We run a university rover team and fit each arm to one particular competition vehicle, our own or a partner's. We need a five-axis robot arm with a two-jaw gripper and a powered hex key, steered by camera.

1. Two arms a year. Parts and outside work should stay under €6,000 an arm.
2. Carry 5 kg, also at 950 mm from the turning axis with the gripper level. Pick up from ground 300 mm below the deck with the gripper pointing straight down.
3. Cover the full circle round the mount. Half a turn may take 15 s, and a full sweep of any other arm joint 20 s.
4. Grip loose objects from thin sheet up to 75 mm thick, and our 65 mm sample canisters.
5. Run captive screws with an 8 mm hexagon socket in and out at 0.7 N m. The key must reach 20 mm past the jaws, and stay out of their way when not in use.
6. If the power is cut, nothing may drop or let go. The five axes must know their positions at switch-on, without a homing run.
7. The mount is six M6 threads on a 180 mm circle in the deck, round a 120 mm opening. Below the opening, 100 mm is clear, with room beside it for slack cable.
8. The rover supplies 12 V and at most 20 A. The controller stays in its boxes. One lead, unplugged by hand from below, must connect the arm.
9. Mass: 12 kg at most.
10. A camera mast stands behind the arm. Nothing at the arm's rear may swing further than 300 mm from the turning axis.
11. It works outdoors in dry dust, on slopes up to 10°, and should still turn with its load there.

## Design

**1. What 5 kg at full stretch asks**

I choose links of 400 and 500 mm, with the middle of the jaws 251 mm beyond the wrist. With the upper arm 58° from upright and the rest level, reach is 400 × sin 58° + 500 + 251 = 1,090 mm.

- Wrist: 49 N × 0.251 m, plus 2.4 N m for the gripper itself, is 14.7 N m.
- Elbow, at the end of its stroke with the forearm rising 11°: 49 N × 0.74 m, plus about 20 N m for 4 kg of forearm, wrist and gripper, is 56 N m.
- Shoulder: about 95 N m in all.

**2. Linear actuators lift the arm**

A gearmotor at the shoulder rated at 1 N m would need another 95:1 behind it, and a brake. A bought 12 V actuator with a self-locking screw gives 1,000 N at 10 mm/s and holds with the power off.

The shoulder actuator has 150 mm of stroke, which swings the arm 56°. Its lever shrinks to 110 mm at full lean, so it carries 95 / 0.110 = 860 N. The elbow's 100 mm stroke swings the forearm 74°. Its shortest lever is 54.4 mm, so at the end of the stroke it would carry 56 / 0.0544 = 1,030 N. That is above its rating, with only the 1,200 N peak beyond it. More lever would cost swing, and the ground pick-up needs the swing. So the controller stops the ram at 90 mm, where a level forearm asks for 57 / 0.063 = 905 N; this costs 10° of lift.

**3. Two tubes above, one in front**

One central upper tube would stand where the actuators and the elbow need to be. Two 25 × 1.5 tubes of 6061-T6 at 90 mm centres leave that middle free, and carry cables inside. At the lower clamp about 75 N m acts on both tubes. Their cross-pin holes leave 830 mm³ of section modulus, so the stress is 75,000 / 830 = 90 MPa. At the holes' edges it about doubles to 180, still below the alloy's yield of about 240; how many full lifts they bear has to be worked out.

The forearm is a single tube of the same size: 31,000 N mm / 614 mm³ = 50 MPa.

**4. An anchor behind the shoulder**

The shoulder actuator needs a fixed point 208 mm behind the pivot. Two curved plates and two struts hold a 6 mm rod there. The struts stand close beside the actuator's eye. At 1,000 N the rod bends with 9.5 N m over 21 mm³, or 450 MPa, so it is 42CrMo4 with a yield of 900. The rear of the actuator swings at about 250 mm, clear of the mast.

**5. A base that turns round its own cable**

Half a turn each way covers the circle, so a slip ring would buy nothing. A hollow spindle carries a 30-contact socket in its floor. The rover's lead plugs in from below and has 500 mm of free length to take the twist. Six 4 mm cables leave through the spindle's 23 mm bore.

Two 6906 bearings sit 33 mm apart. They take 95 / 0.033 = 2.9 kN each, against a static rating of about 4.5 kN.

A 10 rpm gearmotor walks a 25-tooth pinion round a fixed 100-tooth gear: 15°/s and 1 N m × 4 × 0.9 = 3.6 N m, with 9 N m for short spells. The pinion runs in a bronze carrier, so the motor's shaft gives torque only.

**6. Two wrist motors that share every load**

With pitch and roll motors in series, a 62 mm gearmotor would lie between wrist and jaws. That adds 3 N m at the wrist, where the pitch motor would carry everything alone, and brings the elbow to 60 / 0.063 = 950 N. I use a bevel differential instead. Both motors stay on the forearm: turning the side gears together pitches the gripper, and turning them against each other rolls it.

Coupled directly, two 1 N m motors give 2 N m. Two 13:43 spur stages in each motor holder make 10.94:1. At 77% efficiency the pair gives 16.8 N m at 27°/s, against 14.7 needed. Each output tooth carries over 400 N, so these gears are 42CrMo4 with hardened teeth.

A no-back clutch between each motor and its gears holds 7.35 / 10.94 = 0.7 N m, of 2 allowed.

**7. Jaws that stay shut**

A servo on the jaws would let go without power. A stepper turns a greased M4 screw, whose shallow thread locks itself. The nut pulls two bell cranks. Guide links keep the jaws nearly parallel and toe them in as they close, so thin sheet is held at the tips. They open to about 83 mm. A friction grip should hold twice its load of 49 N. With rubber linings at a friction of 0.7, that takes 98 / (2 × 0.7) = 70 N a jaw. A 30 mm long stepper, with 0.145 N m at working speed, would pinch with only 52 N. The 38 mm one gives about 0.21 N m at 1.5 A, so I estimate 52 × 0.21 / 0.145 = 75 N a jaw or more, which holds 105 N. At the tips each guide link then carries about 180 N, which bends its 4 mm screw shoulder to 60 MPa, but the M3 thread under it to 180 × 2.1 / 1.34 = 280 MPa, with the preload on top. The screw's strength class must be settled on that before release.

**8. The key beside the gripper**

The key lies 65 mm to one side. A servo horn of 20 mm radius pushes it out 38.6 mm, at least 24 mm past the jaws. Drawn in, its tip lies behind theirs when they hold a canister. A 0.8 N m gearmotor rides on the slider and turns it.

**9. Processes for two a year**

The price aim rules out tooling and favours stock shapes.

- Plates and links: laser-cut, with fitted holes finished afterwards.
- Blocks: milled 6061. Brackets: sawn angle. Shafts and drive gears: turned and hobbed steel.
- Wrist frame, motor holders, jaws, tool box and the four bevel gears: powder-printed PA12, with bearing seats reamed or bored. Printing saves cutting special bevel gears. With 5 kg their teeth carry up to 7,350 / 33 = 223 N, about 13 MPa at the root; creep under a held load in summer heat is to be tested. Their 0.4 mm backlash lets the jaws move 0.4 / 39 × 251 = 2.6 mm; a trial must show whether the key still finds its socket by camera.

**10. Sensing and wiring**

Ten-turn potentiometers on the base and both wrist shafts, and one in each actuator, give all five axes at switch-on. The stepper counts from closed jaws. Motors part at keyed plugs. The stepper's driver sits with its heat sink on a small board in the tool box. Total current is 5 + 5 + 0.7 + 2.8 + 2 + 1 = 16.5 A.

**Order of assembly**

1. Screw central gear and bearing housing to the fixed plate.
2. Build the turntable. Warm the gear to 100 °C and lower the turntable in. Fit the lower bearing, shim, circlip and cap, then the cable loom.
3. Add brackets, anchor frame and shoulder actuator. Tighten the struts' feet only when the rod is through all four plates.
4. Bond both links on the bench with mandrels in the pivot bores, then ream the upper arm's bores.
5. Fit the links with dry shafts, and pin in the actuators.
6. Slide the differential between the cheeks. Add side shafts, layshafts and motor holders, with potentiometers at mid-travel.
7. Fit gripper, key tool and cables. Set the current limits and the elbow's stop.

**Service:** the pivot shafts draw out again, each motor unplugs, and the tool box opens by two screws.

**Check against the brief**

1. Price: not costed, so not shown. Stock shapes, printed bevel gears and bought actuators serve it, but quotes must be added up against the €6,000 before release.
2. 5 kg and reach: reach met, 1,090 mm. Ground met, 374 mm below the deck. The load is met by the sums, with at most 905 N of 1,000 on the elbow's ram, which the controller stops at 90 mm; it is to be tested there. The last 10° of lift are given up, as the load would be missed in them.
3. Full circle and speed: met. Half a turn takes 12 s, also with the new 10 rpm base motor, and the slowest other joint 15 s.
4. Gripping: opening met, 83 mm. A hollow of 31 mm radius in each jaw takes the 65 mm canister by its edges. On the key's side it may stand out only 30 mm past the jaws, as the tool box begins there. Grip force is estimated at 105 N, against 98 for twice the load, and is to be tested, also on dusty objects.
5. Hex key: met, 0.8 N m and 24 mm past the jaws. It will not torque a screw up hard.
6. Power cut: met by screws and clutches for shoulder, elbow, wrist and jaws. The base has no brake. Its gearhead's drag, estimated at 9 N m, holds the load at full reach only up to a slope of 5° (95 × sin 5° = 8.3 N m), so on steeper ground this is missed. The base needs a gearmotor with a power-off brake, rated at 95 × sin 10° / (4 × 0.9) = 4.6 N m and 10 rpm; its room in front of the shoulder block, pinion drive, mass and current have to be worked out. The key's slide relies on the drag of its servo, to be tested. No homing: met.
7. Mount: bolt circle and opening met. The housing is 87 mm over its ears and reaches 20 mm down. Whether the lead's plug, its bend and a hand fit in the 80 mm left isn't shown; the plug has to be drawn in.
8. Supply: met with the present base motor, 16.5 A and one lead. The new one may add 2.8 A at most, as its two contacts bear 3.5 A. Only one more is free for the brake, so its wiring has to be worked out too.
9. Mass: estimated at 11 kg with the present base motor, to be weighed with the new one, which may add 1 kg at most.
10. Rear swing: met, about 250 mm.
11. Slopes: missed at full reach. There, 95 N m × sin 2° = 3.3 N m is what the base can do continuously, and 5° for short spells. On 10° the arm must first be drawn in to about 0.5 m, where it needs about 8 N m of the 9 peak and so turns only in short spells. The braked motor is sized to cure this too. Dust is to be tested: most bearings are sealed, but the gears stand open.

One more trade-off: the anchor frame is springy. I estimate 19 mm of sag at the tool under full load and reach, to be measured; the team must still be asked whether it can steer with that.

The new base motor is not yet in the model that follows, and holds up its release. The elbow's stop is a controller setting, made before the first lift.

design.py (build123d, millimetres) builds the pieces and their assembly, and ends with product, the parts list, where each made piece names the folder of its shop programs. Its other words: bodies: what moves as one, the first standing still; joins: how the copies of a body hold; joints: a tree, each at 0 in the pose drawn; stops: copies that meet at the end of a range; loops: pins that close a linkage; couples: gears, screws, belts and cables; cables: drawn only; order: each copy with the way it comes from, and how far; show: about six seconds of the product at work; stands: false if it is held, hung or bolted down; mounted: what a wall, door or bench holds; carries: the load of its use; yearly: how many are made in a year; spec: the ratings, loads, sizes and flows of such a product; drives: what moves each axis; tools: tool points with their payload. Part 1 of 4:

FILE: design.py
"""Five-axis rover arm: turntable, two actuator-driven links, bevel-gear wrist, two-jaw gripper and hex-key driver."""

from math import acos, atan2, cos, degrees, dist, hypot, pi, radians, sin, sqrt, tan

from build123d import *


# ---------------------------------------------------------------- axes and pose
SHOULDER_Z, UPPER_ARM, FOREARM = 139, 400, 500
LEAN, DROOP, TILT = 10, 1.2, -1  # upper arm from upright, forearm from square, gripper from square
PITCH_RANGE = (-12, 180)  # the gripper hangs plumb at full stretch
LEAD = 0.5  # lead-in of bores and shafts
TIGHT, SNUG = 0.02, 0.01  # seats of bearings and dowels lie this far under size; those of small bearings in metal less
SLOT_PLAY, SLOT_RUN = 0.02, 0.6  # room of a second dowel in its slot, across and along the line to the first
DOWEL_SLIP = 4.03  # reamed holes that slip over a close pair of pressed 4 mm dowels
CLEAR = {3: 3.4, 4: 4.5, 5: 5.5, 6: 6.6}  # ISO 273 medium
PITCH = {3: 0.5, 4: 0.7, 5: 0.8, 6: 1, 8: 1.25}
WASHER = {3: (7, 3.2, 0.5), 4: (9, 4.3, 0.8), 5: (10, 5.3, 1)}  # ISO 7089
PRINT_GAP = 0.4  # between sintered faces that slide or nest
SUNK = 2.24  # ISO 10642 head over thread
CROSS_HEAD, SEAM = 5.6, 0.5  # ISO 7046 M3 head; width and depth of a seam

# ---------------------------------------------------------------- bought units
B6906, B6000, B6900, B686, B608, B606 = (30, 47, 9), (10, 26, 8), (10, 22, 6), (6, 13, 5), (8, 22, 7), (6, 17, 6)
B608_FLANGE, B6900_FLANGE = (25, 1.5), (25, 1.5)
GEARHEAD, CAN, MOTOR_BUSH = (37, 24.5), (28.5, 38), (12, 8)  # diameter, length
MOTOR_OFFSET, MOTOR_PCD, MOTOR_SHAFT, WRIST_MOTOR_SHAFT, MOTOR_TAG, FLAT = 7, 31, 25, 16.5, 11, 0.5
AXLE_D, AXLE_BORE = 6, 6.03  # ground shafting in a reamed hole
STEPPER_W, STEPPER_H, STEPPER_HOLES, STEPPER_PILOT, STEPPER_SHAFT = 42.3, 38, 31, 22, (5, 15)  # NEMA 17
STEPPER_BELL_Z = STEPPER_H - 8  # its rear end bell, with the socket
RAM_D = 20
PISTON, RAM_STOP = (22, 12), 232
SHOULDER_STROKE, SHOULDER_CLOSED, SHOULDER_EYE = 150, 265, 24
ELBOW_STROKE, ELBOW_CLOSED = 100, 266
SERVO, SERVO_TAB, SERVO_HOLES, SERVO_NOSE = (40.8, 20.2, 25.4), (54.8, 17, 2.5), (48, 10), 10.2
SERVO_PILOT_L = 8  # its screws' holes keep a floor of 1.5 over the lead's groove
SERVO_OUTLET, SERVO_OUTLET_Z, HORN_SCREW = (4, 7, 4), 4.5, (5.5, 2)  # its lead's outlet, and the head of the horn's screw
KEY_MOTOR, KEY_GEARHEAD, KEY_MOTOR_BUSH, KEY_MOTOR_SHAFT, KEY_MOTOR_PCD, KEY_MOTOR_TAG = (25, 56), 25, (7, 2.5), (4, 12), 17, 9
PANEL_NOSE, PANEL_FLANGE, PANEL_BODY, PANEL_NUT, PANEL_HOLE_D = (18, 6), (22, 2), (16, 26), (22, 2.5), 18.25  # push-pull socket of size 3B, M18 x 1
CLUTCH, CLUTCH_EAR, CLUTCH_PITCH, CLUTCH_ROTOR, CLUTCH_BORE_L = (26, 21), (3.5, 2.5), 34, (12, 18), 8.6  # no-back clutch
POT, POT_BUSH, POT_SHAFT, POT_BORE, POT_NUT, POT_LUGS, POT_LUG_L = (13, 18), (6, 6), (3, 16.5), 3.03, (10, 3), (9, 12, 15), 3  # 10 turns, M6 x 0.75
LAY_BUSH, LAY_BUSH_FLANGE = (6, 8, 7), (12, 1)  # bore, seat, length under the flange
CLIP, WIDE_CLIP, CLIP_PLAY = (5, 11, 0.7), (7, 14, 0.9), 0.1  # DIN 6799: groove, outside, thickness
CLIP_GROOVE = CLIP[2] + CLIP_PLAY
CABLE_D, POT_LEAD_D, TIE_W, TIE_T, MOTOR_TIE_Z = 4, 2, 2.5, 1, 42
LEAD_PLUG, PLUG_LATCH, KEY_PLUG = (13, 8, 25), (4, 2.5, 10), (8, 20)  # 2 x 4 poles at 3 mm, and 2 poles

# ---------------------------------------------------------------- base
PLATE_T, FIXED_D, FIXED_Z, TABLE_Z, TABLE_T = 5, 200, 20, 77, 6
ROVER_PCD = 180  # six M6 into the rover's deck
BASE_TURN = -32.5  # the rover's axis under the turntable
HOUSING_D, EAR_T, EAR_R, EAR_PITCH = 55, 5, 8.5, 70
PILOT_D, PILOT_H, PASSAGE_D, RELIEF_D = 35, 2.3, 31, 40
LOWER_BEARING_Z, CAP_T, CAP_HOLE_D, CAP_THREAD, CAP_NOSE, CAP_SPANNER = 8, 3, 24, (50, 1, 5), (46.5, 42), (4, 35)  # M50 x 1
MODULE, GEAR_TEETH, PINION_TEETH, BACKLASH = 1, 100, 25, 0.08
GEAR_Z, GEAR_W, GEAR_HUB_D = 35, 15, 50
GEAR_PCD, GEAR_SCREW_COUNT, GEAR_WINDOW_COUNT, GEAR_WINDOW_D, GEAR_WINDOW_PCD = 44, 8, 9, 18, 72
EXTENSION = (15, 22)
PINION_BORE, PINION_SCREW_Z, PINION_CLOCK, EXTENSION_BORE_L = 10, (26.5, 33.5), 150, 15
IDLER_HEAD, IDLER_NECK, IDLER_SCREW_Z, IDLER_BORE_L = (10, 6), (8, 0.5), 3.2, 11  # its head takes the base's potentiometer
SENSOR_BRACKET, SENSOR_FOOT, SENSOR_SCREW_Y, POT_WEB = (14, 20, 12.5), (38, 3), 14.5, 2.5
CARRIER_D, CARRIER_HEAD = 16, (23, 2.5)  # seat and head of the drive pinion's bearing
CENTRES = MODULE * (GEAR_TEETH + PINION_TEETH) / 2
DRIVE_ANGLE, IDLER_ANGLE, MOTOR_CLOCK = -96, 90, 30
SHAFT_Z, SHAFT_BORE, SHAFT_FLOOR, CIRCLIP, CIRCLIP_GROOVE = 3.5, 23, 3.5, (28.6, 36, 1.5), 1.6  # DIN 471 for 30
SHIM = (35, 0.8)  # picked from 0.1 to 1.5 so that the circlip just enters, whatever the fixed plate's thickness
SLEEVE_D, SLEEVE_FLANGE, SLEEVE_PCD = 32, (70, 4), 52
SLEEVE_SCREW_Z, SLEEVE_SCREW_R = 63, 9.6  # a set screw whose tip locks the loom's clamp
LOOM_R, LOOM_CLAMP, LOOM_STEM, LOOM_TIE_Z = 5.5, (22.6, 12), (13.4, 10), 74
TABLE_W, TABLE_L, TABLE_END, TABLE_SIDE = 220, 175, 100, 80
DECK = TABLE_Z + TABLE_T

# ---------------------------------------------------------------- shoulder and anchor frame
BRACKET_X, BRACKET_T, BRACKET_W, BRACKET_H, BRACKET_FOOT = 95, 10, 50, 80, 40
BRACKET_ARCH, FOOT_R, FOOT_SCREW_X, SCREW_Y, STAY_SCREW_Z = 16.5, 10, 65, 15, 107
BRACKET_RELIEF, BRACKET_DOWEL, PIVOT_FLAT = (20, 0.4), (89, 18), 7
PIVOT_D, PIVOT_BORE, SHOULDER_SHAFT_L, SPACER_D = 10, 10.03, 200, 14
ANCHOR = (207.6, 201.8)  # y, z of the anchor rod
ANCHOR_ROD_L, PIN_D = 188, 6
ANCHOR_BORE, STAY_FLOAT = 6.1, 0.5  # the curved plates stand clear of the brackets' feet
STAY_DOWEL, STAY_DOWEL_AT = (5, 10), (18, 120)  # two dowels take each curved plate's 40 N m
STAY_TOP, STAY_NOTCH_R = 133, 9
STAY_BACK = [(25, STAY_TOP), (132, 158), (201, 213)]
STAY_TIP = [(201, 213), (219, 214.5), (221, 195.5)]
STAY_BELLY = [(221, 195.5), (131, 133), (38, DECK + BRACKET_T + STAY_FLOAT)]
STRUT_X, STRUT_Y, STRUT_W, STRUT_HEEL, STRUT_TIP_R, STRUT_SCREW_Z = 22.5, 57, 28, 76, 7.5, (98.5, 108.5)
STRUT_FOOT = (25, 40, 5)  # angle: base, upright, wall
STRUT_FOOT_SCREW, STRUT_DOWEL = (11, 8), (9, 93.5)  # two dowels take the strut's moment

# ---------------------------------------------------------------- upper arm and forearm
TUBE_D, TUBE_WALL, TUBE_X, TUBE_SEAT = 25, 1.5, 45, 25.1
TUBE_ENDS = (-28, 429)
TUBE_CAP, CAP_HOLLOW = (1.5, 8), (18, 7.5)  # its plug
BLOCK, BLOCK_R, LOCK_X = (140, 50, 60), 4, -63
BLOCK_POCKET, POCKET_R, LOCK_RELIEF = (56, 42, 55), 9, 10
CLAMP, CLAMP_BULGE, CLAMP_Z, PRINT_SEAT = (126, 35, 40), 5.5, (251, 321), 25.4
LUG_X, LUG_T, LUG_TIP, LUG_PIN = 20.5, 10, 42.5, 35.5
PIN_SPACER, LUG_PIN_L, FORK_PIN_L = (8, 10), 67, 41
ELBOW_BLOCK, HUB, HUB_BULGE = (35, 40, 40), (36, 40, 40), 9.5
ELBOW_SHAFT_L, COLLAR_D = 135, 22
LOCATING_PIN, LOCATING_AT = (3, 8), 15  # places and clocks elbow blocks and hub on their tubes
WAY_D, RIGHT_WAY_Z, LEFT_WAY_Z, FORE_WAY_Y = 11, 286, 361, -340  # cable holes
FORE_ENDS = (28, -420)
FORK_Y, FORK, FORK_TOP, FORK_PIN, FORK_SLOT, FORK_R = -303, (35, 30, 63), 17, 35, (20.6, 19), 11

# ---------------------------------------------------------------- wrist (about the crossing of its axes)
WRIST_W, WRIST_H, WRIST_WALL, WRIST_FRONT, WRIST_BACK = 160, 80, 10, -55, 75
SOCKET, SOCKET_FILLET, SOCKET_PINS = (60, 63, 40), 10, (116.5, 97)
SWEEP_D, WRIST_TIE, WRIST_TIE_D = 129.5, (128, -14), 5  # room for the rolling flange, and the bar that holds its cable
HOLDER_Y, HOLDER, HOLDER_WALL, HOLDER_FLANGE = 6.5, (46, 80, 65), 5, (116, 4)
HOLDER_SCREWS, HOLDER_WINDOW, SPARE_PCD, MOTOR_DIP = (100, 50), (20, 35), 50, 35
HOLDER_DOWELS, HOLDER_POST, HOLDER_DOWEL_DEPTH = (31.5, 27), (9, 10), 7  # two dowels, corner to corner, line each holder up with its cheek
BEVEL_MODULE, BEVEL_TEETH, BEVEL_BACKLASH, BEVEL_FACE, BEVEL_BACK, BEVEL_HUB_D = 3.25, 24, 0.4, 29.5, 45, 30  # backlash as sintered teeth need it
GEAR_PIN_X, GEAR_SCREWS = 56, (26, 14)
RING, RING_WALL, RING_L, RING_R = 40, 3, 16, 5
SIDE_BUSH, ROLL_BUSH, BUSH_FLANGE, BUSH_NOSE, RUN = (6, 8), (8, 10), (3, 1), 3, 0.05  # bore and seat; the flange stands out all round
SIDE_SHAFT_ENDS, SIDE_SHAFT_D, GEAR_PIN_D, HUB_PLAY = (13.5, 91.5), 8, 4, 0.3
IDLER_SEAT_Z, ROLL_HUB_D, ROLL_THREAD, ROLL_CIRCLIP = 32.5, 12, (8, 15.5), (5.7, 8.6, 0.7)  # DIN 471 for 6
ROLL_FILLET, ROLL_FLATS = 1.8, (7, 23.5, 29.5)  # a spanner holds the shaft against its nut

# ---------------------------------------------------------------- reduction in each motor holder: motor, clutch, 13 : 43, 13 : 43, side shaft
TRAIN_MODULE, SMALL_TEETH, LARGE_TEETH, TRAIN_SHIFT, TRAIN_BACKLASH = 0.8, 13, 43, 0.4, 0.06
OUTPUT_WHEEL_W, LAY_WHEEL_W, TRAIN_GAP, LAY_PLAY = 10, 6, 1, 0.3
WHEEL_HUB, WHEEL_PIN_D, WHEEL_WINDOWS = (14, 5), 3, (8, 6, 21)  # count, diameter and circle of the lightening holes
LAY_BOSS, LAY_JOURNAL, LAY_JOURNAL_L, CLUTCH_CLOCK, INPUT_STUB_L = (13, 11), LAY_BUSH[0] - 0.03, 7.5, 30, 8.5
SENSOR_PINION_W, SENSOR_HUB, POT_X, POT_WEB_Z = 5, (8.8, 5), 98.5, (18.5, 31)

# ---------------------------------------------------------------- gripper (y across the jaws, depths below the wrist)
FLANGE, ANGLE, ANGLE_SCREW = (108, 50), (25, 3), (48, 12)
SIDE_X, SIDE_T, SIDE_ENDS, BODY_W, SIDE_SCREW_Y, SIDE_SCREW_DEPTHS = 32, 3, (53, 152), 45, 15.5, (63, 129)
MOUNT, MOUNT_DEPTH, MOUNT_BOLT = (42, 76, 10), 99, (15.5, 30)
MOUNT_SINK, STEPPER_SINK = (8, 4.5), (6, 4)  # counterbores
FRAME_X, LEG_T, FRAME_T, FRAME_EAR, FRAME_BOSS, KNEE = 10.5, 7, 10, 8, (121, 136), 155
FRAME_TOE = [(38, 175), (38, 179), (27, 190), (20, 192)]
FRAME_WINDOW, MILL_R = [(13, 153), (26, 172)], 3.2
CRANK_PIVOT, LINK_L, LINK_ANGLE, JAW_RANGE = (31, 176), 30, 34, (-5.1, 55)
LINK_PIVOT, GUIDE_LINK_L, GUIDE_LINK_ANGLE = (15, 185), 29.5, 28  # the jaws toe in by 7 degrees as they close, so that their tips meet first
CRANK_W, CRANK_R, CRANK_ARM, CRANK_BEND, CRANK_TIP_R, CRANK_SLOT = 20.4, 7, 23, 105, 4.5, 14
LINK_T, LINK_W, SLOT_W, JOINT_D, JOINT_FIT = 4, 9, 4.4, 4, 4.03
PULL_L, PULL_W, NUT, NUT_PIN_Y, NUT_SLOT_Y = 18, 8, (20.4, 31, 12), 11, 5.5
THRUST_DEPTHS, SCREW_ENDS, SCREW_D = (123.5, 134), (106, 177), 4  # M4, greased
SCREW_HEAD_D, SCREW_HEAD_BORE_L, DRIVE_SCREW_DEPTH = 12, 9, 110.5
JAW_W, JAW_SLOT, JAW_FLOOR = 35, 21, 215
JAW_BACK, JAW_TOE = [(60, 188), (79, 240), (59, 284)], [(59, 284), (45, 291), (30.3, 293)]
JAW_HOLLOW, JAW_ROOT = [(29.5, 282), (53, 250), (22.5, 221)], (22.5, 205)
LINING_T = 1.5  # rubber let into the hollow and the tip, flush and in the jaws' colour
GRIP_DEPTH = 251

# ---------------------------------------------------------------- hex-key tool
BOX_X, BOX_W, BOX_DEPTHS, BOX_WALL, BOX_BACK, COVER_T = (48, 85), 82, (88, 238), 3, 2.5, 3
COVER_SCREW, TRAY_SCREW_Y, TRAY_SCREW_DEPTHS = (24.5, 229), 14.5, (123.5, 165)
PAD_Y, PAD_DEPTHS, PAD_H = 17, (98, 145), 14
KEY_X, KEY_D, KEY_AF, KEY_HEX, KEY_TIP = 65, 10, 8, 20, 282
KEY_NOSE, KEY_TOP, KEY_BORE_L, KEY_SCREW_DEPTH, KEY_BUSH = (6.5, 3), 171, 8, 175, (12, 15)
TRAY_T, TRAY_DEPTHS, TRAY_BOSS, PILOT = 3.5, (90, 234.5), (5.8, 7.5), 2.3
GUIDE_Y, GUIDE_ENDS, GUIDE_POST = -22, (154, 224), (12, 6)
SERVO_AT, HORN_R, HORN_REST, HORN_SWING, HORN_H, HORN_T = (-27.6, 128), 20, 15, 150, 4, 2.5
COUPLER_L, COUPLER_T, SLIDER_W, SLIDER_T, SLIDER_BOSS, KEY_MOTOR_DEPTH = 58, 2.5, 13, 4, (160.5, 178.5), 166
COUPLER_BOW, LEAD_GROOVE, GROOVE_WALL = 4, (9, 7.5), 3.5  # the coupler passes the horn's screw, and a groove the servo's lead
TIE_BAR_X, TIE_BAR_D, TIE_DEPTH = 65, 6, 110
BOARD, BOARD_Y, BOARD_DEPTH, BOARD_X, BOARD_HOLES = (25, 72, 1.6), 25.2, 184, 60, [(8, 32), (-8, -32)]

X, Y, Z = Vector(1, 0, 0), Vector(0, 1, 0), Vector(0, 0, 1)
SIDES = (1, -1)


# ================================================================ places worked out from the sizes
def polar(r, angle, about=(0, 0)):
    return about[0] + r * cos(radians(angle)), about[1] + r * sin(radians(angle))


def circle_of(pcd, count, start=0, about=(0, 0)):
    return [polar(pcd / 2, start + 360 * k / count, about) for k in range(count)]


def corners(a, b):
    return [(s * a, t * b) for s in SIDES for t in SIDES]


def point(frame, x, y, z):
    return (frame * Pos(x, y, z)).position


def way(frame, v):
    return point(frame, *v) - frame.position


def aim(at, z_way, x_way=None):
    return Location(Plane(at, x_dir=x_way, z_dir=z_way))


def along(a, b):
    """A frame at a whose z points to b, its x across the arm."""
    return aim(a, b - a, X)


UPPER = Pos(0, 0, SHOULDER_Z) * Rot(LEAN, 0, 0)
FORE = UPPER * Pos(0, 0, UPPER_ARM) * Rot(DROOP, 0, 0)
WRIST = FORE * Pos(0, -FOREARM, 0)
HAND = WRIST * Rot(TILT, 0, 0)
BASE = Rot(0, 0, BASE_TURN)
TURNS = [Rot(0, 0, 0), Rot(0, 0, 180)]  # right and left, or back and front

DRIVE_AT, IDLER_AT = polar(CENTRES, DRIVE_ANGLE), polar(CENTRES, IDLER_ANGLE)
MOTOR_HOLES = circle_of(MOTOR_PCD, 6, 30, (MOTOR_OFFSET, 0))  # about the output shaft
BASE_MOTOR_SCREWS, WRIST_MOTOR_SCREWS = [[MOTOR_HOLES[k] for k in used] for used in ((0, 1, 4, 5), (0, 1, 4))]
GEAR_HOLES = circle_of(GEAR_PCD, GEAR_SCREW_COUNT, 180 / GEAR_SCREW_COUNT)
BASE_MOTOR = Pos(*DRIVE_AT, DECK) * Rot(0, 0, MOTOR_CLOCK)
MOTOR_X = WRIST_W / 2 + HOLDER[0]
END_PLATE_X = MOTOR_X - HOLDER_WALL
TRAIN_CENTRES, TRAIN_STAGE = TRAIN_MODULE * (SMALL_TEETH + LARGE_TEETH) / 2, LARGE_TEETH / SMALL_TEETH
LAY_AT, POT_AT = (TRAIN_CENTRES, 0), (0, TRAIN_CENTRES)  # y, z: behind and above the side shaft
LAY_WHEEL_X = SIDE_SHAFT_ENDS[1] + TRAIN_GAP
LAY_SEATS = (WRIST_W / 2, END_PLATE_X - LAY_BOSS[1])  # mouths of the two bushes' seats
WHEEL_PIN_X = SIDE_SHAFT_ENDS[1] - OUTPUT_WHEEL_W - WHEEL_HUB[1] / 2
LAY_PIN_X = LAY_WHEEL_X + LAY_WHEEL_W + WHEEL_HUB[1] / 2
INPUT_PINION_X = (LAY_WHEEL_X - TRAIN_GAP / 2, END_PLATE_X - CLUTCH[1] - LAY_PLAY)
SHIM_Z, PANEL_Z = LOWER_BEARING_Z - SHIM[1], SHAFT_Z + SHAFT_FLOOR

ANCHOR_AT = Vector(0, *ANCHOR)
SHOULDER_PIN_AT, ELBOW_PIN_AT = point(UPPER, 0, LUG_PIN, CLAMP_Z[0]), point(UPPER, 0, -LUG_PIN, CLAMP_Z[1])
FORK_PIN_AT = point(FORE, 0, FORK_Y, -FORK_PIN)
SHOULDER_RAM, ELBOW_RAM = along(ANCHOR_AT, SHOULDER_PIN_AT), along(ELBOW_PIN_AT, FORK_PIN_AT)
SHOULDER_OUT = (SHOULDER_PIN_AT - ANCHOR_AT).length - SHOULDER_CLOSED
ELBOW_OUT = (FORK_PIN_AT - ELBOW_PIN_AT).length - ELBOW_CLOSED


def swing(pivot, a, b, lengths):
    """How far the link turns from its pose when the actuator from a to b has these lengths."""
    p, q = (a - pivot).length, (b - pivot).length
    opening = lambda c: degrees(acos((p * p + q * q - c * c) / (2 * p * q)))
    return [opening(c) - opening((b - a).length) for c in lengths]


SHOULDER_RANGE = swing(UPPER.position, ANCHOR_AT, SHOULDER_PIN_AT, (SHOULDER_CLOSED, SHOULDER_CLOSED + SHOULDER_STROKE))
ELBOW_RANGE = swing(FORE.position, ELBOW_PIN_AT, FORK_PIN_AT, (ELBOW_CLOSED, ELBOW_CLOSED + ELBOW_STROKE))


def crank_tip(angle):
    """Across and depth of the crank's inner pin when the jaw links stand out at this angle."""
    return polar(CRANK_ARM, 90 - angle + CRANK_BEND, CRANK_PIVOT)


def nut_depth(angle):
    y, depth = crank_tip(angle)
    return depth - sqrt(PULL_L**2 - (y - NUT_PIN_Y) ** 2)


JAW_PIN, JAW_SCREW = polar(LINK_L, 90 - LINK_ANGLE, CRANK_PIVOT), polar(GUIDE_LINK_L, 90 - GUIDE_LINK_ANGLE, LINK_PIVOT)
CRANK_TIP, NUT_DEPTH = crank_tip(LINK_ANGLE), nut_depth(LINK_ANGLE)
FLOOR_X = BOX_X[0] + BOX_BACK
HORN_X = FLOOR_X + SERVO[2] + HORN_H
HORN_PIN = polar(HORN_R, HORN_REST - 90, SERVO_AT)
SLIDER_PIN = (GUIDE_Y, HORN_PIN[1] + sqrt(COUPLER_L**2 - (HORN_PIN[0] - GUIDE_Y) ** 2))
KEY_STROKE = 2 * HORN_R * cos(radians(HORN_REST))
KEY_L = KEY_TIP - KEY_TOP
KEY_MOTOR_HOLES = circle_of(KEY_MOTOR_PCD, 2, 90)
SERVO_MID = SERVO_AT[1] + SERVO_NOSE - SERVO[0] / 2
SERVO_SCREWS = [(SERVO_AT[0] + y, SERVO_MID + d) for y, d in corners(SERVO_HOLES[1] / 2, SERVO_HOLES[0] / 2)]
TRAY_SCREWS = [(s * TRAY_SCREW_Y, d) for s in SIDES for d in TRAY_SCREW_DEPTHS]
BOARD_SCREWS = [(BOARD_Y + u, BOARD_DEPTH - v) for u, v in BOARD_HOLES]


# ================================================================ features
def rod(d, z0, z1, at=(0, 0), mode=Mode.ADD):
    with Locations((*at, (z0 + z1) / 2)):
        Cylinder(d / 2, abs(z1 - z0), mode=mode)


def boss(at, toward, d, length, mode=Mode.ADD):
    with Locations(aim(at, toward)):
        Cylinder(d / 2, length, align=(Align.CENTER, Align.CENTER, Align.MIN), mode=mode)


def slab(xs, ys, zs, mode=Mode.ADD):
    with Locations(tuple(sum(v) / 2 for v in (xs, ys, zs))):
        Box(*(abs(v[1] - v[0]) for v in (xs, ys, zs)), mode=mode)


def span(size, middle=0):
    return middle - size / 2, middle + size / 2


def hole(at, toward, d, depth, lead=0, far=0):
    """A bore from at; lead chamfers its mouth and far its other end."""
    boss(at, toward, d, depth, Mode.SUBTRACT)
    for start, inward, size in ((Vector(at), toward, lead), (Vector(at) + toward * depth, -toward, far)):
        if size:
            with Locations(aim(start, inward)):
                Cone(d / 2 + size, d / 2, size, align=(Align.CENTER, Align.CENTER, Align.MIN), mode=Mode.SUBTRACT)


def dowel_slot(at, toward, run, d, depth, lead=0):
    """Takes the second dowel of a pair: it holds it across the line to the first, and leaves it free along that line."""
    with BuildSketch(Plane(at, x_dir=run, z_dir=toward)) as slot:
        SlotCenterToCenter(SLOT_RUN, d + SLOT_PLAY)
    extrude(slot.sketch, depth, mode=Mode.SUBTRACT)
    if lead:
        with BuildSketch(Plane(at, x_dir=run, z_dir=toward)) as mouth:
            SlotCenterToCenter(SLOT_RUN, d + SLOT_PLAY + 2 * lead)
        extrude(mouth.sketch, lead, taper=45, mode=Mode.SUBTRACT)


def sink(thread):
    """The depth of a countersink whose head lies 0.1 under the face."""
    return (SUNK * thread + 0.2 - CLEAR[thread]) / 2


def sunk_hole(at, toward, thread, depth):
    hole(at, toward, CLEAR[thread], depth, sink(thread))


def blind_thread(at, toward, thread, depth):
    hole(at, toward, thread, depth)
    hole(at, toward, thread - PITCH[thread], depth + 3 * PITCH[thread])


def lead_in(part, *rims, size=LEAD):
    """Chamfers the circular edges about z that are given as (diameter, z)."""
    rounds = part.edges().filter_by(GeomType.CIRCLE)
    chamfer([e for e in rounds for d, z in rims if abs(2 * e.radius - d) < 1e-4 and (e.arc_center - Vector(0, 0, z)).length < 1e-4], size)


def bulged(length, width, rise):
    """A rectangle along x whose ends are arcs."""
    a, b = length / 2, width / 2
    with BuildSketch() as sketch:
        with BuildLine():
            for s in SIDES:
                Line((-s * a, -s * b), (s * a, -s * b))
                ThreePointArc((s * a, -s * b), (s * (a + rise), 0), (s * a, s * b))
        make_face()
    return sketch.sketch


def lever(a, ra, b, rb):
    """Two circles and the tangents between them."""
    heading, lean = degrees(atan2(b[1] - a[1], b[0] - a[0])), degrees(acos((ra - rb) / hypot(b[0] - a[0], b[1] - a[1])))
    with BuildSketch() as sketch:
        with BuildLine():
            ThreePointArc(polar(ra, heading + lean, a), polar(ra, heading + 180, a), polar(ra, heading - lean, a))
            Line(polar(ra, heading - lean, a), polar(rb, heading - lean, b))
            ThreePointArc(polar(rb, heading - lean, b), polar(rb, heading, b), polar(rb, heading + lean, b))
            Line(polar(rb, heading + lean, b), polar(ra, heading + lean, a))
        make_face()
    return sketch.sketch


def half_tooth(radius, module, teeth, thinning):
    """Half the angle of a 20 degree involute tooth at this radius."""
    involute = lambda a: tan(a) - a
    pitch_r = module * teeth / 2
    pressure = acos(min(pitch_r * cos(radians(20)) / radius, 1))
    return degrees((pi * module / 2 - thinning) / (2 * pitch_r) + involute(radians(20)) - involute(pressure))


def toothed(flank, teeth, phase=0):
    """A wheel's outline from four (radius, half angle) points of a flank: root, start of the involute, middle, tip."""
    step, (root_r, root_a), (tip_r, tip_a) = 360 / teeth, flank[0], flank[-1]
    with BuildLine(mode=Mode.PRIVATE) as tooth:
        for s in SIDES:
            root, *curve = [polar(r, s * a) for r, a in flank]
            Line(root, curve[0])
            ThreePointArc(*curve)
        ThreePointArc(*[polar(tip_r, a) for a in (-tip_a, 0, tip_a)])
        ThreePointArc(*[polar(root_r, a) for a in (root_a, step / 2, step - root_a)])
    return Face(Wire([edge.rotate(Axis.Z, phase + k * step) for k in range(teeth) for edge in tooth.edges()]))


def spur_outline(teeth, module=MODULE, shift=0, backlash=BACKLASH):
    r = module * teeth / 2
    middle, thinning = r + shift * module, backlash - 2 * shift * module * tan(radians(20))
    start = max(r * cos(radians(20)), middle - module)
    flank = [(q, half_tooth(q, module, teeth, thinning)) for q in (start, middle, middle + module)]
    return toothed([(middle - 1.25 * module, flank[0][1] + degrees(0.12 * module / r)), *flank], teeth)


def bevel_body(phase):
    """A straight mitre gear about z with its apex at the origin."""
    c, m = sqrt(0.5), BEVEL_MODULE
    r = m * BEVEL_TEETH / 2
    back_r, back_teeth = r / c, BEVEL_TEETH / c
    flank = [(q, half_tooth(max(q, back_r - 0.9 * m), m, back_teeth, BEVEL_BACKLASH / 2) / c) for q in (back_r - 1.25 * m, back_r - 0.9 * m, back_r, back_r + m)]
    sections = [Plane.XY.offset(z) * toothed([(q * c * z / (r + (back_r - q) * c), a) for q, a in flank], BEVEL_TEETH, phase) for z in (BEVEL_FACE - 8, BEVEL_BACK + 1)]
    toe = BEVEL_FACE - 5
    with BuildPart() as part:
        loft(sections, ruled=True)
        with BuildSketch(Plane.XZ):
            Polygon((0, BEVEL_FACE), (toe, BEVEL_FACE), (toe + 7, BEVEL_FACE - 7), (r + 7, r - 7), (2 * r - BEVEL_BACK, BEVEL_BACK), (0, BEVEL_BACK), align=None)
        revolve(axis=Axis.Z, mode=Mode.INTERSECT)
    return part.part


def shaft_flat(d, z0, z1):
    slab((d / 2 - FLAT, d), span(2 * d), (z0, z1), Mode.SUBTRACT)


def d_bore(z0, z1):
    """Takes a 6 mm shaft with its flat toward +x."""
    with BuildSketch(Plane.XY.offset(z0)) as section:
        Circle(AXLE_BORE / 2)
        with Locations((AXLE_BORE / 2 - FLAT, 0)):
            Rectangle(AXLE_D, AXLE_D, align=(Align.MIN, Align.CENTER), mode=Mode.SUBTRACT)
    extrude(section.sketch, z1 - z0, mode=Mode.SUBTRACT)


def clip_groove(z, clip=CLIP):
    """The groove of an E-clip whose middle is at z."""
    with BuildSketch(Plane.XY.offset(z)) as ring:
        Circle(clip[1] / 2)
        Circle(clip[0] / 2, mode=Mode.SUBTRACT)
    extrude(ring.sketch, (clip[2] + CLIP_PLAY) / 2, both=True, mode=Mode.SUBTRACT)


def collar(outside, bore, length, lead=0.3):
    with BuildPart() as part:
        rod(outside, 0, length)
        hole((0, 0, 0), Z, bore, length, lead, lead)
        lead_in(part, (outside, 0), (outside, length), size=lead)
    return part.part


# ================================================================ base
def make_fixed_plate():
    with BuildPart() as part:
        rod(FIXED_D, 0, PLATE_T)
        hole((0, 0, 0), Z, PILOT_D, PLATE_T, LEAD)
        for at in GEAR_HOLES:
            sunk_hole((*at, 0), Z, 3, PLATE_T)
        for at in circle_of(EAR_PITCH, 2):
            hole((*at, 0), Z, 5, PLATE_T)
        for at in circle_of(ROVER_PCD, 6):
            hole((*at, 0), Z, CLEAR[6], PLATE_T, 0.3, 0.3)
    return part.part


def make_base_housing():
    seat, (thread_d, pitch, thread_l) = LOWER_BEARING_Z + B6906[2], CAP_THREAD
    mouth = thread_l + 2 * pitch
    with BuildPart() as part:
        rod(HOUSING_D, 0, FIXED_Z)
        for at in circle_of(EAR_PITCH, 2):
            extrude(Plane.XY.offset(FIXED_Z - EAR_T) * lever((0, 0), HOUSING_D / 2, at, EAR_R), EAR_T, dir=Z)
            hole((*at, FIXED_Z), -Z, CLEAR[5], EAR_T)
        rod(PILOT_D - 0.03, FIXED_Z, FIXED_Z + PILOT_H)
        hole((0, 0, 0), Z, thread_d, thread_l)
        hole((0, 0, 0), Z, thread_d - pitch, mouth)  # the thread's run-out
        hole((0, 0, mouth), Z, B6906[1] - TIGHT, seat - mouth, LEAD)
        hole((0, 0, seat), Z, RELIEF_D, 0.5)  # clears the inner ring
        hole((0, 0, 0), Z, PASSAGE_D, FIXED_Z + PILOT_H)
        lead_in(part, (HOUSING_D, 0), (PILOT_D - 0.03, FIXED_Z + PILOT_H))
    return part.part


def make_socket_cap():
    """It screws into the housing until its nose clamps the bearing's outer ring."""
    (d, _, length), (nose_d, inside), (pin_d, pcd) = CAP_THREAD, CAP_NOSE, CAP_SPANNER
    with BuildPart() as part:
        rod(d, 0, length - LEAD)
        rod(nose_d, 0, LOWER_BEARING_Z)
        hole((0, 0, CAP_T), Z, inside, LOWER_BEARING_Z)
        hole((0, 0, 0), Z, CAP_HOLE_D, CAP_T)  # the spindle's socket turns in it
        for at in circle_of(pcd, 2):
            hole((*at, 0), Z, pin_d, CAP_T)  # for a pin spanner
        lead_in(part, (nose_d, LOWER_BEARING_Z), (d, length - LEAD))
    return part.part


def make_central_gear():
    foot, seat, rim_d = FIXED_Z + PLATE_T - GEAR_Z, GEAR_W - B6906[2], MODULE * (GEAR_TEETH - 4)
    with BuildPart() as part:
        rod(rim_d, 0, GEAR_W)
        rod(GEAR_HUB_D, foot, 0)
        rod(PILOT_D - 0.03, foot - PILOT_H, foot)
        hole((0, 0, GEAR_W), -Z, B6906[1] - TIGHT, B6906[2], LEAD)
        hole((0, 0, seat), -Z, RELIEF_D, 0.5)  # clears the inner ring
        rod(PASSAGE_D, foot - PILOT_H, seat, mode=Mode.SUBTRACT)
        for at in GEAR_HOLES:
            blind_thread((*at, foot), Z, 3, 8.5)
        for at in circle_of(GEAR_WINDOW_PCD, GEAR_WINDOW_COUNT):
            hole((*at, 0), Z, GEAR_WINDOW_D, GEAR_W)
        lead_in(part, (PILOT_D - 0.03, foot - PILOT_H))
        extrude(Face(spur_outline(GEAR_TEETH).outer_wire(), [Wire.make_circle(rim_d / 2 - 1)]), GEAR_W, dir=Z)
    return part.part


def make_pinion():
    with BuildPart() as part:
        extrude(spur_outline(PINION_TEETH), GEAR_W, dir=Z)
        hole((0, 0, GEAR_W), -Z, PINION_BORE, GEAR_W, LEAD)
    return part.part


def pinion_quill(d):
    """The pinion is pressed on up to the shoulder; two set screws bear on the flat of the shaft in its bore."""
    top, seat = GEAR_W + EXTENSION[1], PINION_BORE + 0.04
    with BuildPart() as part:
        rod(seat, 0, GEAR_W)
        rod(d, GEAR_W, top)
        hole((0, 0, top), -Z, AXLE_BORE, EXTENSION_BORE_L, LEAD)
        hole((0, 0, top), -Z, AXLE_D - 0.2, EXTENSION_BORE_L + 1)
        lead_in(part, (d, top), (seat, 0))
        for z in PINION_SCREW_Z:
            hole((d / 2, 0, z), -X, 4, d / 2)
    return part.part


def make_motor_extension():  # it runs in the carrier
    return pinion_quill(MOTOR_BUSH[0] - RUN)


def make_idler_extension():
    return pinion_quill(EXTENSION[0])


def make_pinion_carrier():
    """A long bush that takes the tooth force off the motor's shaft. The gearhead clamps its head square, and is piloted in its bore."""
    (head_d, t), end, seat, stem = CARRIER_HEAD, GEAR_Z + GEAR_W + LEAD - DECK, CARRIER_D + 0.03, EXTENSION[0]
    with BuildPart() as part:
        rod(head_d, -t, 0)
        rod(seat, -TABLE_T, -t)
        rod(stem, end, -TABLE_T)
        hole((0, 0, 0), -Z, MOTOR_BUSH[0], -end, LEAD, LEAD)
        lead_in(part, (stem, end))
        for z in PINION_SCREW_Z:
            hole((CARRIER_D / 2, 0, GEAR_Z + z - DECK), -X, CLEAR[4], CARRIER_D / 2)  # passes a set screw
    return part.part


IDLER_FLAT = span(12, GEAR_Z + sum(PINION_SCREW_Z) / 2 - DECK)


def make_idler_shaft():
    """It turns four times for one turn of the base, and takes the potentiometer's shaft with it."""
    (head_d, top), (neck_d, neck_l) = IDLER_HEAD, IDLER_NECK
    with BuildPart() as part:
        rod(AXLE_D + SNUG / 2, -MOTOR_SHAFT, 0)  # k5
        rod(neck_d, 0, neck_l)  # bears on the inner ring only
        rod(head_d, neck_l, top)
        lead_in(part, (AXLE_D + SNUG / 2, -MOTOR_SHAFT), IDLER_HEAD)
        shaft_flat(AXLE_D, *IDLER_FLAT)
        hole((0, 0, top), -Z, POT_BORE, IDLER_BORE_L, 0.3)
        hole((0, 0, top), -Z, POT_SHAFT[0] - 0.15, IDLER_BORE_L + 1)
        hole((head_d / 2, 0, IDLER_SCREW_Z), -X, 3, head_d / 2)
    return part.part


def make_sensor_bracket():
    """A hat over the idler shaft; it is screwed tight last, where the potentiometer's shaft holds it."""
    (w, length, h), (foot_l, foot_t) = SENSOR_BRACKET, SENSOR_FOOT
    with BuildPart() as part:
        slab(span(w), span(foot_l), (0, foot_t))
        slab(span(w), span(length), (0, h))
        slab(span(w), span(length - 2 * POT_WEB), (0, h - POT_WEB), Mode.SUBTRACT)
        hole((0, 0, h), -Z, POT_BUSH[0] + PRINT_GAP, POT_WEB, LEAD)
        for s in SIDES:
            hole((0, s * SENSOR_SCREW_Y, 0), Z, CLEAR[3], foot_t)
    return part.part


def make_flanged_sleeve():
    """The base's hollow spindle, in one piece with its flange; the turning plate lies on z = 0, and the rover's socket sits in its floor."""
    (flange_d, t), d = SLEEVE_FLANGE, B6906[0]
    shoulder, groove, floor, end = [z - TABLE_Z for z in (GEAR_Z + GEAR_W, SHIM_Z, PANEL_Z, SHAFT_Z)]
    with BuildPart() as part:
        rod(flange_d, -t, 0)
        rod(SLEEVE_D, shoulder, -t)
        rod(d, groove, shoulder)  # both bearings' journal
        rod(CIRCLIP[0], groove - CIRCLIP_GROOVE, groove)
        rod(d, end, groove - CIRCLIP_GROOVE)
        rod(d - 0.04, 0, TABLE_T)  # pilot in the turning plate
        hole((0, 0, TABLE_T), -Z, SHAFT_BORE, TABLE_T - floor, 1.5)
        hole((0, 0, end), Z, PANEL_HOLE_D, SHAFT_FLOOR)
        lead_in(part, (d, end), (d - 0.04, TABLE_T))
        for at in circle_of(SLEEVE_PCD, 4, -BASE_TURN):
            hole((*at, 0), -Z, CLEAR[4], t)
        hole((SLEEVE_D / 2, 0, SLEEVE_SCREW_Z - TABLE_Z), -X, 4, SLEEVE_D / 2)
    return part.part


def make_loom_clamp():
    """A tie binds the six cables into the flutes of its stem, so that no pull reaches the socket's contacts."""
    (d, length), (stem_d, stem_l) = LOOM_CLAMP, LOOM_STEM
    top = length / 2 + stem_l
    with BuildPart() as part:
        rod(d, *span(length))
        lead_in(part, *[(d, z) for z in span(length)])
        rod(stem_d, 0, top)
        for at in circle_of(2 * LOOM_R, 6):
            rod(CABLE_D + 0.2, -length / 2, top, at, Mode.SUBTRACT)
        hole((*polar(SLEEVE_SCREW_R, BASE_TURN), 0), way(BASE, X), CLEAR[4], d)
    return part.part


STRUT_FOOT_X = STRUT_X + PLATE_T
FOOT_SCREWS = [(x, STRUT_Y + y) for x, y in corners(STRUT_FOOT_X + STRUT_FOOT_SCREW[0], STRUT_FOOT_SCREW[1])]
SENSOR_SCREWS = [(IDLER_AT[0], y) for y in span(2 * SENSOR_SCREW_Y, IDLER_AT[1])]


def make_turning_plate():
    with BuildPart() as part:
        with BuildSketch():
            half = [(TABLE_END / 2, -TABLE_L / 2), (TABLE_W / 2, -TABLE_SIDE / 2), (TABLE_W / 2, TABLE_SIDE / 2), (TABLE_END / 2, TABLE_L / 2)]
            Polygon(*half, *[(-x, -y) for x, y in half], align=None)
        extrude(amount=TABLE_T)
        for at, d in (((0, 0), B6906[0]), (IDLER_AT, B686[1] - SNUG)):
            hole((*at, TABLE_T), -Z, d, TABLE_T, LEAD)
        hole((*DRIVE_AT, TABLE_T), -Z, CARRIER_HEAD[0] + 0.2, CARRIER_HEAD[1])
        hole((*DRIVE_AT, TABLE_T - CARRIER_HEAD[1]), -Z, CARRIER_D, TABLE_T, 0.3)
        for at in corners(*BRACKET_DOWEL):
            hole((*at, TABLE_T), -Z, 4 - TIGHT, TABLE_T, 0.3)
        for thread, places in ((3, SENSOR_SCREWS), (4, circle_of(SLEEVE_PCD, 4) + FOOT_SCREWS), (5, corners(FOOT_SCREW_X, SCREW_Y))):
            for at in places:
                hole((*at, 0), Z, thread, TABLE_T)
        for at in BASE_MOTOR_SCREWS:
            hole(point(BASE_MOTOR, *at, -DECK), Z, CLEAR[3], TABLE_T)
    return part.part


# ================================================================ shoulder and anchor frame
def arched(width, height, rise):
    with BuildSketch() as sketch:
        with BuildLine():
            Polyline((width / 2, height - rise), (width / 2, 0), (-width / 2, 0), (-width / 2, height - rise))
            ThreePointArc((-width / 2, height - rise), (0, height), (width / 2, height - rise))
        make_face()
    return sketch.sketch


def make_shoulder_bracket():
    """An angle with its heel at the origin and its foot along x."""
    pivot = (BRACKET_T, 0, SHOULDER_Z - DECK)
    with BuildPart() as part:
        extrude(Plane.YZ * arched(BRACKET_W, BRACKET_H, BRACKET_ARCH), BRACKET_T, dir=X)
        slab((0, BRACKET_FOOT), span(BRACKET_W), (0, BRACKET_T))
        fillet(part.edges().filter_by(Axis.Z).group_by(Axis.X)[-1], FOOT_R)
        hole(pivot, -X, B6000[1] - TIGHT, B6000[2], LEAD)
        hole(pivot, -X, BRACKET_RELIEF[0], B6000[2] + BRACKET_RELIEF[1])  # clears the inner ring
        hole(pivot, -X, PIVOT_D + 0.5, BRACKET_T)
        for s in SIDES:
            hole((0, s * SCREW_Y, STAY_SCREW_Z - DECK), X, CLEAR[4], BRACKET_T)
            hole((BRACKET_X - FOOT_SCREW_X, s * SCREW_Y, 0), Z, CLEAR[5], BRACKET_T)
            hole((BRACKET_X - BRACKET_DOWEL[0], s * BRACKET_DOWEL[1], 0), Z, DOWEL_SLIP, PLATE_T + 2, 0.3)
            hole((BRACKET_T, s * STAY_DOWEL_AT[0], STAY_DOWEL_AT[1] - DECK), -X, STAY_DOWEL[0] - TIGHT, STAY_DOWEL[1] - PLATE_T + 1, 0.3)
    return part.part


def make_curved_plate():
    front = -BRACKET_W / 2
    with BuildPart() as part:
        with BuildSketch():
            with BuildLine():
                Polyline(STAY_BELLY[-1], (front, STAY_BELLY[-1][1]), (front, STAY_TOP), STAY_BACK[0])
                for arc in (STAY_BACK, STAY_TIP, STAY_BELLY):
                    ThreePointArc(*arc)
            make_face()
            with Locations((0, SHOULDER_Z)):
                Circle(STAY_NOTCH_R, mode=Mode.SUBTRACT)  # passes the spacer and keeps the bearing's outer ring
        extrude(amount=PLATE_T, dir=Z)
        hole((*ANCHOR, PLATE_T), -Z, ANCHOR_BORE, PLATE_T, 0.3)
        for s in SIDES:
            hole((s * SCREW_Y, STAY_SCREW_Z, 0), Z, 4, PLATE_T)
        hole((-STAY_DOWEL_AT[0], STAY_DOWEL_AT[1], 0), Z, STAY_DOWEL[0], PLATE_T)
        dowel_slot((*STAY_DOWEL_AT, 0), Z, X, STAY_DOWEL[0], PLATE_T)
    return part.part


def make_strut():
    low, top, r = DECK + STRUT_FOOT[2], DECK + STRUT_FOOT[1], STRUT_W / 2
    heading = degrees(atan2(ANCHOR[1] - (low + top) / 2, ANCHOR[0] - STRUT_HEEL))
    tip = [polar(STRUT_TIP_R, heading + a, ANCHOR) for a in (-85, 0, 90)]
    with BuildPart() as part:
        with BuildSketch():
            with BuildLine():
                Polyline((STRUT_Y - r, top - r), (STRUT_Y - r, low), (STRUT_HEEL, low), tip[0])
                ThreePointArc(*tip)
                Polyline(tip[2], (STRUT_HEEL - 3, top), (STRUT_Y, top))
                RadiusArc((STRUT_Y - r, top - r), (STRUT_Y, top), r)
            make_face()
        extrude(amount=PLATE_T, dir=Z)
        hole((*ANCHOR, PLATE_T), -Z, ANCHOR_BORE, PLATE_T, 0.3)
        for z in STRUT_SCREW_Z:
            hole((STRUT_Y, z, 0), Z, 4, PLATE_T)
        for s in SIDES:
            hole((STRUT_Y + s * STRUT_DOWEL[0], STRUT_DOWEL[1], 0), Z, DOWEL_SLIP, PLATE_T)
    return part.part


def make_strut_foot():
    base, height, wall = STRUT_FOOT
    with BuildPart() as part:
        extrude(Plane.YZ * arched(STRUT_W, height, STRUT_W / 2), wall, dir=X)
        slab((0, base), span(STRUT_W), (0, wall))
        for z in STRUT_SCREW_Z:
            sunk_hole((wall, 0, z - DECK), -X, 4, wall)
        for s in SIDES:
            sunk_hole((STRUT_FOOT_SCREW[0], s * STRUT_FOOT_SCREW[1], wall), -Z, 4, wall)
            hole((0, s * STRUT_DOWEL[0], STRUT_DOWEL[1] - DECK), X, 4 - TIGHT, wall)
    return part.part


ROD_CLIP_X = BRACKET_X - BRACKET_T + PRINT_GAP + CLIP[2] / 2
LUG_CLIP_X, FORK_CLIP_X = [x + PRINT_GAP + CLIP[2] / 2 for x in (LUG_X + LUG_T, FORK[0] / 2)]


def clipped_pin(length, clip_x):
    with BuildPart() as part:
        rod(PIN_D, *span(length))
        lead_in(part, *[(PIN_D, z) for z in span(length)])
        for s in SIDES:
            clip_groove(s * clip_x)
    return part.part


def make_anchor_rod():
    return clipped_pin(ANCHOR_ROD_L, ROD_CLIP_X)


def make_lug_pin():
    return clipped_pin(LUG_PIN_L, LUG_CLIP_X)


def make_fork_pin():
    return clipped_pin(FORK_PIN_L, FORK_CLIP_X)


def make_pin_spacer():
    return collar(PIN_SPACER[0], PIN_D + 0.1, PIN_SPACER[1], 0.2)

def pivot_shaft(length, flats):
    with BuildPart() as part:
        rod(PIVOT_D, *span(length))
        lead_in(part, *[(PIVOT_D, z) for z in span(length)])
        for z in flats:
            shaft_flat(PIVOT_D, *span(PIVOT_FLAT, z))
    return part.part


def make_shoulder_shaft():
    return pivot_shaft(SHOULDER_SHAFT_L, [LOCK_X])


def make_shoulder_spacer():
    return collar(SPACER_D, PIVOT_D + 0.1, BRACKET_X - BRACKET_T - BLOCK[0] / 2 - 0.1)


# ================================================================ upper arm
def make_shoulder_block():
    w, t, h = BLOCK
    with BuildPart() as part:
        Box(w, t, h)
        fillet(part.edges().filter_by(Axis.Z) + part.edges().group_by(Axis.Z)[-1], BLOCK_R)
        with BuildSketch(Plane.XY.offset(-h / 2)):
            RectangleRounded(*BLOCK_POCKET[:2], POCKET_R)
        extrude(amount=BLOCK_POCKET[2], mode=Mode.SUBTRACT)
        for s in SIDES:
            hole((s * TUBE_X, 0, h / 2), -Z, TUBE_SEAT, h / 2 - TUBE_ENDS[0], LEAD)
            hole((s * TUBE_X, 0, h / 2), -Z, TUBE_D - 2 * TUBE_WALL, h)
        hole((-w / 2, 0, 0), X, PIVOT_BORE, w, LEAD, LEAD)
        hole((LOCK_X, 0, h / 2), -Z, 5, h / 2)  # the lock screw stands over the shaft
        hole((LOCK_X, 0, h / 2), -Z, CLEAR[5], LOCK_RELIEF)
    return part.part


def upper_tube(way_z, way_d, side):
    with BuildPart() as part:
        rod(TUBE_D, *TUBE_ENDS)
        rod(TUBE_D - 2 * TUBE_WALL, *TUBE_ENDS, mode=Mode.SUBTRACT)
        for z in (0, UPPER_ARM):
            hole((TUBE_D / 2, 0, z), -X, PIVOT_D + 0.2, TUBE_D)
        for z in CLAMP_Z:
            hole((0, TUBE_D / 2, z), -Y, PIN_D + 0.1, TUBE_D)
        hole((0, side * TUBE_D / 2, way_z), -side * Y, way_d, TUBE_D / 2)
        hole((side * TUBE_D / 2, 0, UPPER_ARM - LOCATING_AT), -side * X, LOCATING_PIN[0], TUBE_D / 2)
    return part.part


def make_right_tube():
    return upper_tube(RIGHT_WAY_Z, WAY_D - 4, -1)


def make_left_tube():
    return upper_tube(LEFT_WAY_Z, WAY_D, 1)


def make_tube_cap():
    plug = TUBE_D - 2 * TUBE_WALL - 0.1
    with BuildPart() as part:
        rod(TUBE_D, 0, TUBE_CAP[0])
        rod(plug, -TUBE_CAP[1], 0)
        hole((0, 0, -TUBE_CAP[1]), Z, *CAP_HOLLOW)
        lead_in(part, (plug, -TUBE_CAP[1]), (TUBE_D, TUBE_CAP[0]))
    return part.part


def make_cross_clamp():
    """Its lugs stand toward +y."""
    w, t, h = CLAMP
    with BuildPart() as part:
        extrude(bulged(w, t, CLAMP_BULGE), h / 2, both=True)
        for s in SIDES:
            with BuildSketch(Plane.YZ.offset(s * (LUG_X + LUG_T / 2))):
                with BuildLine():
                    Polyline((LUG_TIP - h / 2, h / 2), (t / 2, h / 2), (t / 2, -h / 2), (LUG_TIP - h / 2, -h / 2))
                    ThreePointArc((LUG_TIP - h / 2, -h / 2), (LUG_TIP, 0), (LUG_TIP - h / 2, h / 2))
                make_face()
            extrude(amount=LUG_T / 2, both=True)
        roots = [e for e in part.edges().filter_by(Axis.Z) if abs(e.center().Y - t / 2) < 0.01 and abs(e.center().X) < TUBE_X]
        fillet(roots, 3)
        for s in SIDES:
            hole((s * TUBE_X, 0, h / 2), -Z, PRINT_SEAT, h, LEAD, LEAD)
            hole((s * TUBE_X, -t / 2, 0), Y, PIN_D - TIGHT, t, 1, 1)
        hole((LUG_X + LUG_T, LUG_PIN, 0), -X, AXLE_BORE, 2 * (LUG_X + LUG_T))
    return part.part


def make_elbow_block():
    w, length, h = ELBOW_BLOCK
    with BuildPart() as part:
        extrude(Rot(0, 0, 90) * bulged(length, w, CLAMP_BULGE), h / 2, both=True)
        hole((0, 0, h / 2), -Z, TUBE_SEAT, h, LEAD, LEAD)
        hole((w / 2, 0, 0), -X, PIVOT_BORE, w, LEAD, LEAD)
        hole((-w / 2, 0, -LOCATING_AT), X, LOCATING_PIN[0] - TIGHT, w / 2, 0.3)
    return part.part


COLLAR_X = (HUB[0] / 2 + B6900_FLANGE[1], TUBE_X - ELBOW_BLOCK[0] / 2 - 0.05)
COLLAR_SCREW_X = (COLLAR_X[0] + 0.5 + COLLAR_X[1]) / 2


def make_thrust_collar():
    length = COLLAR_X[1] - COLLAR_X[0]
    with BuildPart() as part:
        rod(COLLAR_D, 0.5, length)
        rod(PIVOT_D + 2.6, 0, 0.5)  # bears on the inner ring only
        hole((0, 0, 0), Z, PIVOT_BORE, length, 0.3, 0.3)
        lead_in(part, (COLLAR_D, 0.5), (COLLAR_D, length), size=0.3)
        hole((COLLAR_D / 2, 0, COLLAR_SCREW_X - COLLAR_X[0]), -X, 4, COLLAR_D / 2)
    return part.part


def make_elbow_shaft():
    return pivot_shaft(ELBOW_SHAFT_L, span(2 * COLLAR_SCREW_X))


# ================================================================ forearm
def make_elbow_hub():
    """The tube runs along z, the elbow shaft along x."""
    w, length, h = HUB
    with BuildPart() as part:
        extrude(Rot(0, 0, 90) * bulged(h, w, HUB_BULGE), length / 2, both=True)
        hole((0, 0, length / 2), -Z, TUBE_SEAT, length, LEAD, LEAD)
        hole((w / 2, 0, 0), -X, B6900[1] - SNUG, w, 0.3, 0.3)
        hole((w / 2, 0, LOCATING_AT), -X, LOCATING_PIN[0] - TIGHT, w / 2, 0.3)
    return part.part


def make_forearm_tube():
    """Along y, from the elbow's axis."""
    with BuildPart() as part:
        boss((0, FORE_ENDS[1], 0), Y, TUBE_D, FORE_ENDS[0] - FORE_ENDS[1])
        hole((0, FORE_ENDS[1], 0), Y, TUBE_D - 2 * TUBE_WALL, FORE_ENDS[0] - FORE_ENDS[1])
        for y, d in ((0, PIVOT_D + 1), (FORK_Y, PIN_D + 0.1), (FORE_WAY_Y, WAY_D), (SOCKET_PINS[0] - FOREARM, PIN_D + 0.1)):
            hole((TUBE_D / 2, y, 0), -X, d, TUBE_D)
        hole((0, SOCKET_PINS[1] - FOREARM, TUBE_D / 2), -Z, PIN_D + 0.1, TUBE_D)
        hole((TUBE_D / 2, -LOCATING_AT, 0), -X, LOCATING_PIN[0], TUBE_D / 2)
    return part.part


def make_forearm_clamp():
    w, length, h = FORK
    with BuildPart() as part:
        slab(span(w), span(length), (FORK_TOP - h, FORK_TOP))
        fillet(part.edges().filter_by(Axis.X).group_by(Axis.Z)[0], FORK_R)
        slab(span(FORK_SLOT[0]), span(length), (-h, -FORK_SLOT[1]), Mode.SUBTRACT)
        hole((0, length / 2, 0), -Y, TUBE_SEAT, length, LEAD, LEAD)
        for z, d in ((0, PIN_D - TIGHT), (-FORK_PIN, AXLE_BORE)):
            hole((w / 2, 0, z), -X, d, w, 0.3)
    return part.part


# ================================================================ wrist
HOLDER_HOLES = [(HOLDER_Y + y, z) for y, z in corners(HOLDER_SCREWS[0] / 2, HOLDER_SCREWS[1] / 2)]
HOLDER_PINS = [(HOLDER_Y + s * HOLDER_DOWELS[0], s * HOLDER_DOWELS[1]) for s in SIDES]
CHEEK_X = WRIST_W / 2 - WRIST_WALL
WRIST_TIE_X = (SOCKET[0] - WRIST_TIE_D) / 2 - 0.1


def make_wrist_frame():
    end, lowest, (tie_y, tie_z) = WRIST_BACK + SOCKET[1], Rot(TILT - PITCH_RANGE[0], 0, 0), WRIST_TIE
    with BuildPart() as part:
        slab(span(WRIST_W), (WRIST_FRONT, WRIST_BACK), span(WRIST_H))
        slab(span(2 * CHEEK_X), (WRIST_FRONT, WRIST_BACK - WRIST_WALL), span(WRIST_H), Mode.SUBTRACT)
        slab(span(SOCKET[0]), (WRIST_BACK, end), span(SOCKET[2]))
        fillet(part.faces().filter_by(Axis.Y).sort_by(Axis.Y)[-2].inner_wires()[0].edges(), SOCKET_FILLET)
        hole(point(lowest, 0, 0, LEAD - BEVEL_BACK), way(lowest, -Z), SWEEP_D, WRIST_H / 2)
        slab((SOCKET[0] / 2 - WRIST_TIE_D - 3, SOCKET[0]), span(WRIST_TIE_D + 6, tie_y), span(TIE_W + 2, tie_z), Mode.SUBTRACT)
        rod(WRIST_TIE_D, *span(TIE_W + 3, tie_z), (WRIST_TIE_X, tie_y))
        hole((0, end, 0), -Y, PRINT_SEAT, end - FOREARM - FORE_ENDS[1], 1)
        hole((SOCKET[0] / 2, SOCKET_PINS[0], 0), -X, PIN_D - TIGHT, SOCKET[0])
        hole((0, SOCKET_PINS[1], SOCKET[2] / 2), -Z, PIN_D - TIGHT, SOCKET[2])
        for s in SIDES:
            hole((s * CHEEK_X, 0, 0), s * X, B608[1] - TIGHT, WRIST_WALL, LEAD)
            for at, d in [*[(at, 5) for at in HOLDER_HOLES], *[(at, 4) for at in circle_of(SPARE_PCD, 4)[1:]]]:
                hole((s * CHEEK_X, *at), s * X, d, WRIST_WALL)
            hole((s * LAY_SEATS[0], *LAY_AT), -s * X, LAY_BUSH[1] - TIGHT, WRIST_WALL, LEAD)
            for at in HOLDER_PINS:
                hole((s * WRIST_W / 2, *at), -s * X, 4 - TIGHT, WRIST_WALL / 2, 0.3)
    return part.part


def wrist_motor(side):
    """The motor's place: its gearhead lies below the shaft, ahead on the right and behind on the left."""
    return aim((side * MOTOR_X, 0, 0), side * X, (0, -side * cos(radians(MOTOR_DIP)), -sin(radians(MOTOR_DIP))))


def wrist_clutch(side):
    """The clutch's place on the inside of the end plate, with its ears between the motor's screws."""
    y, z = polar(1, CLUTCH_CLOCK)
    return aim((side * END_PLATE_X, 0, 0), -side * X, (0, side * y, z))
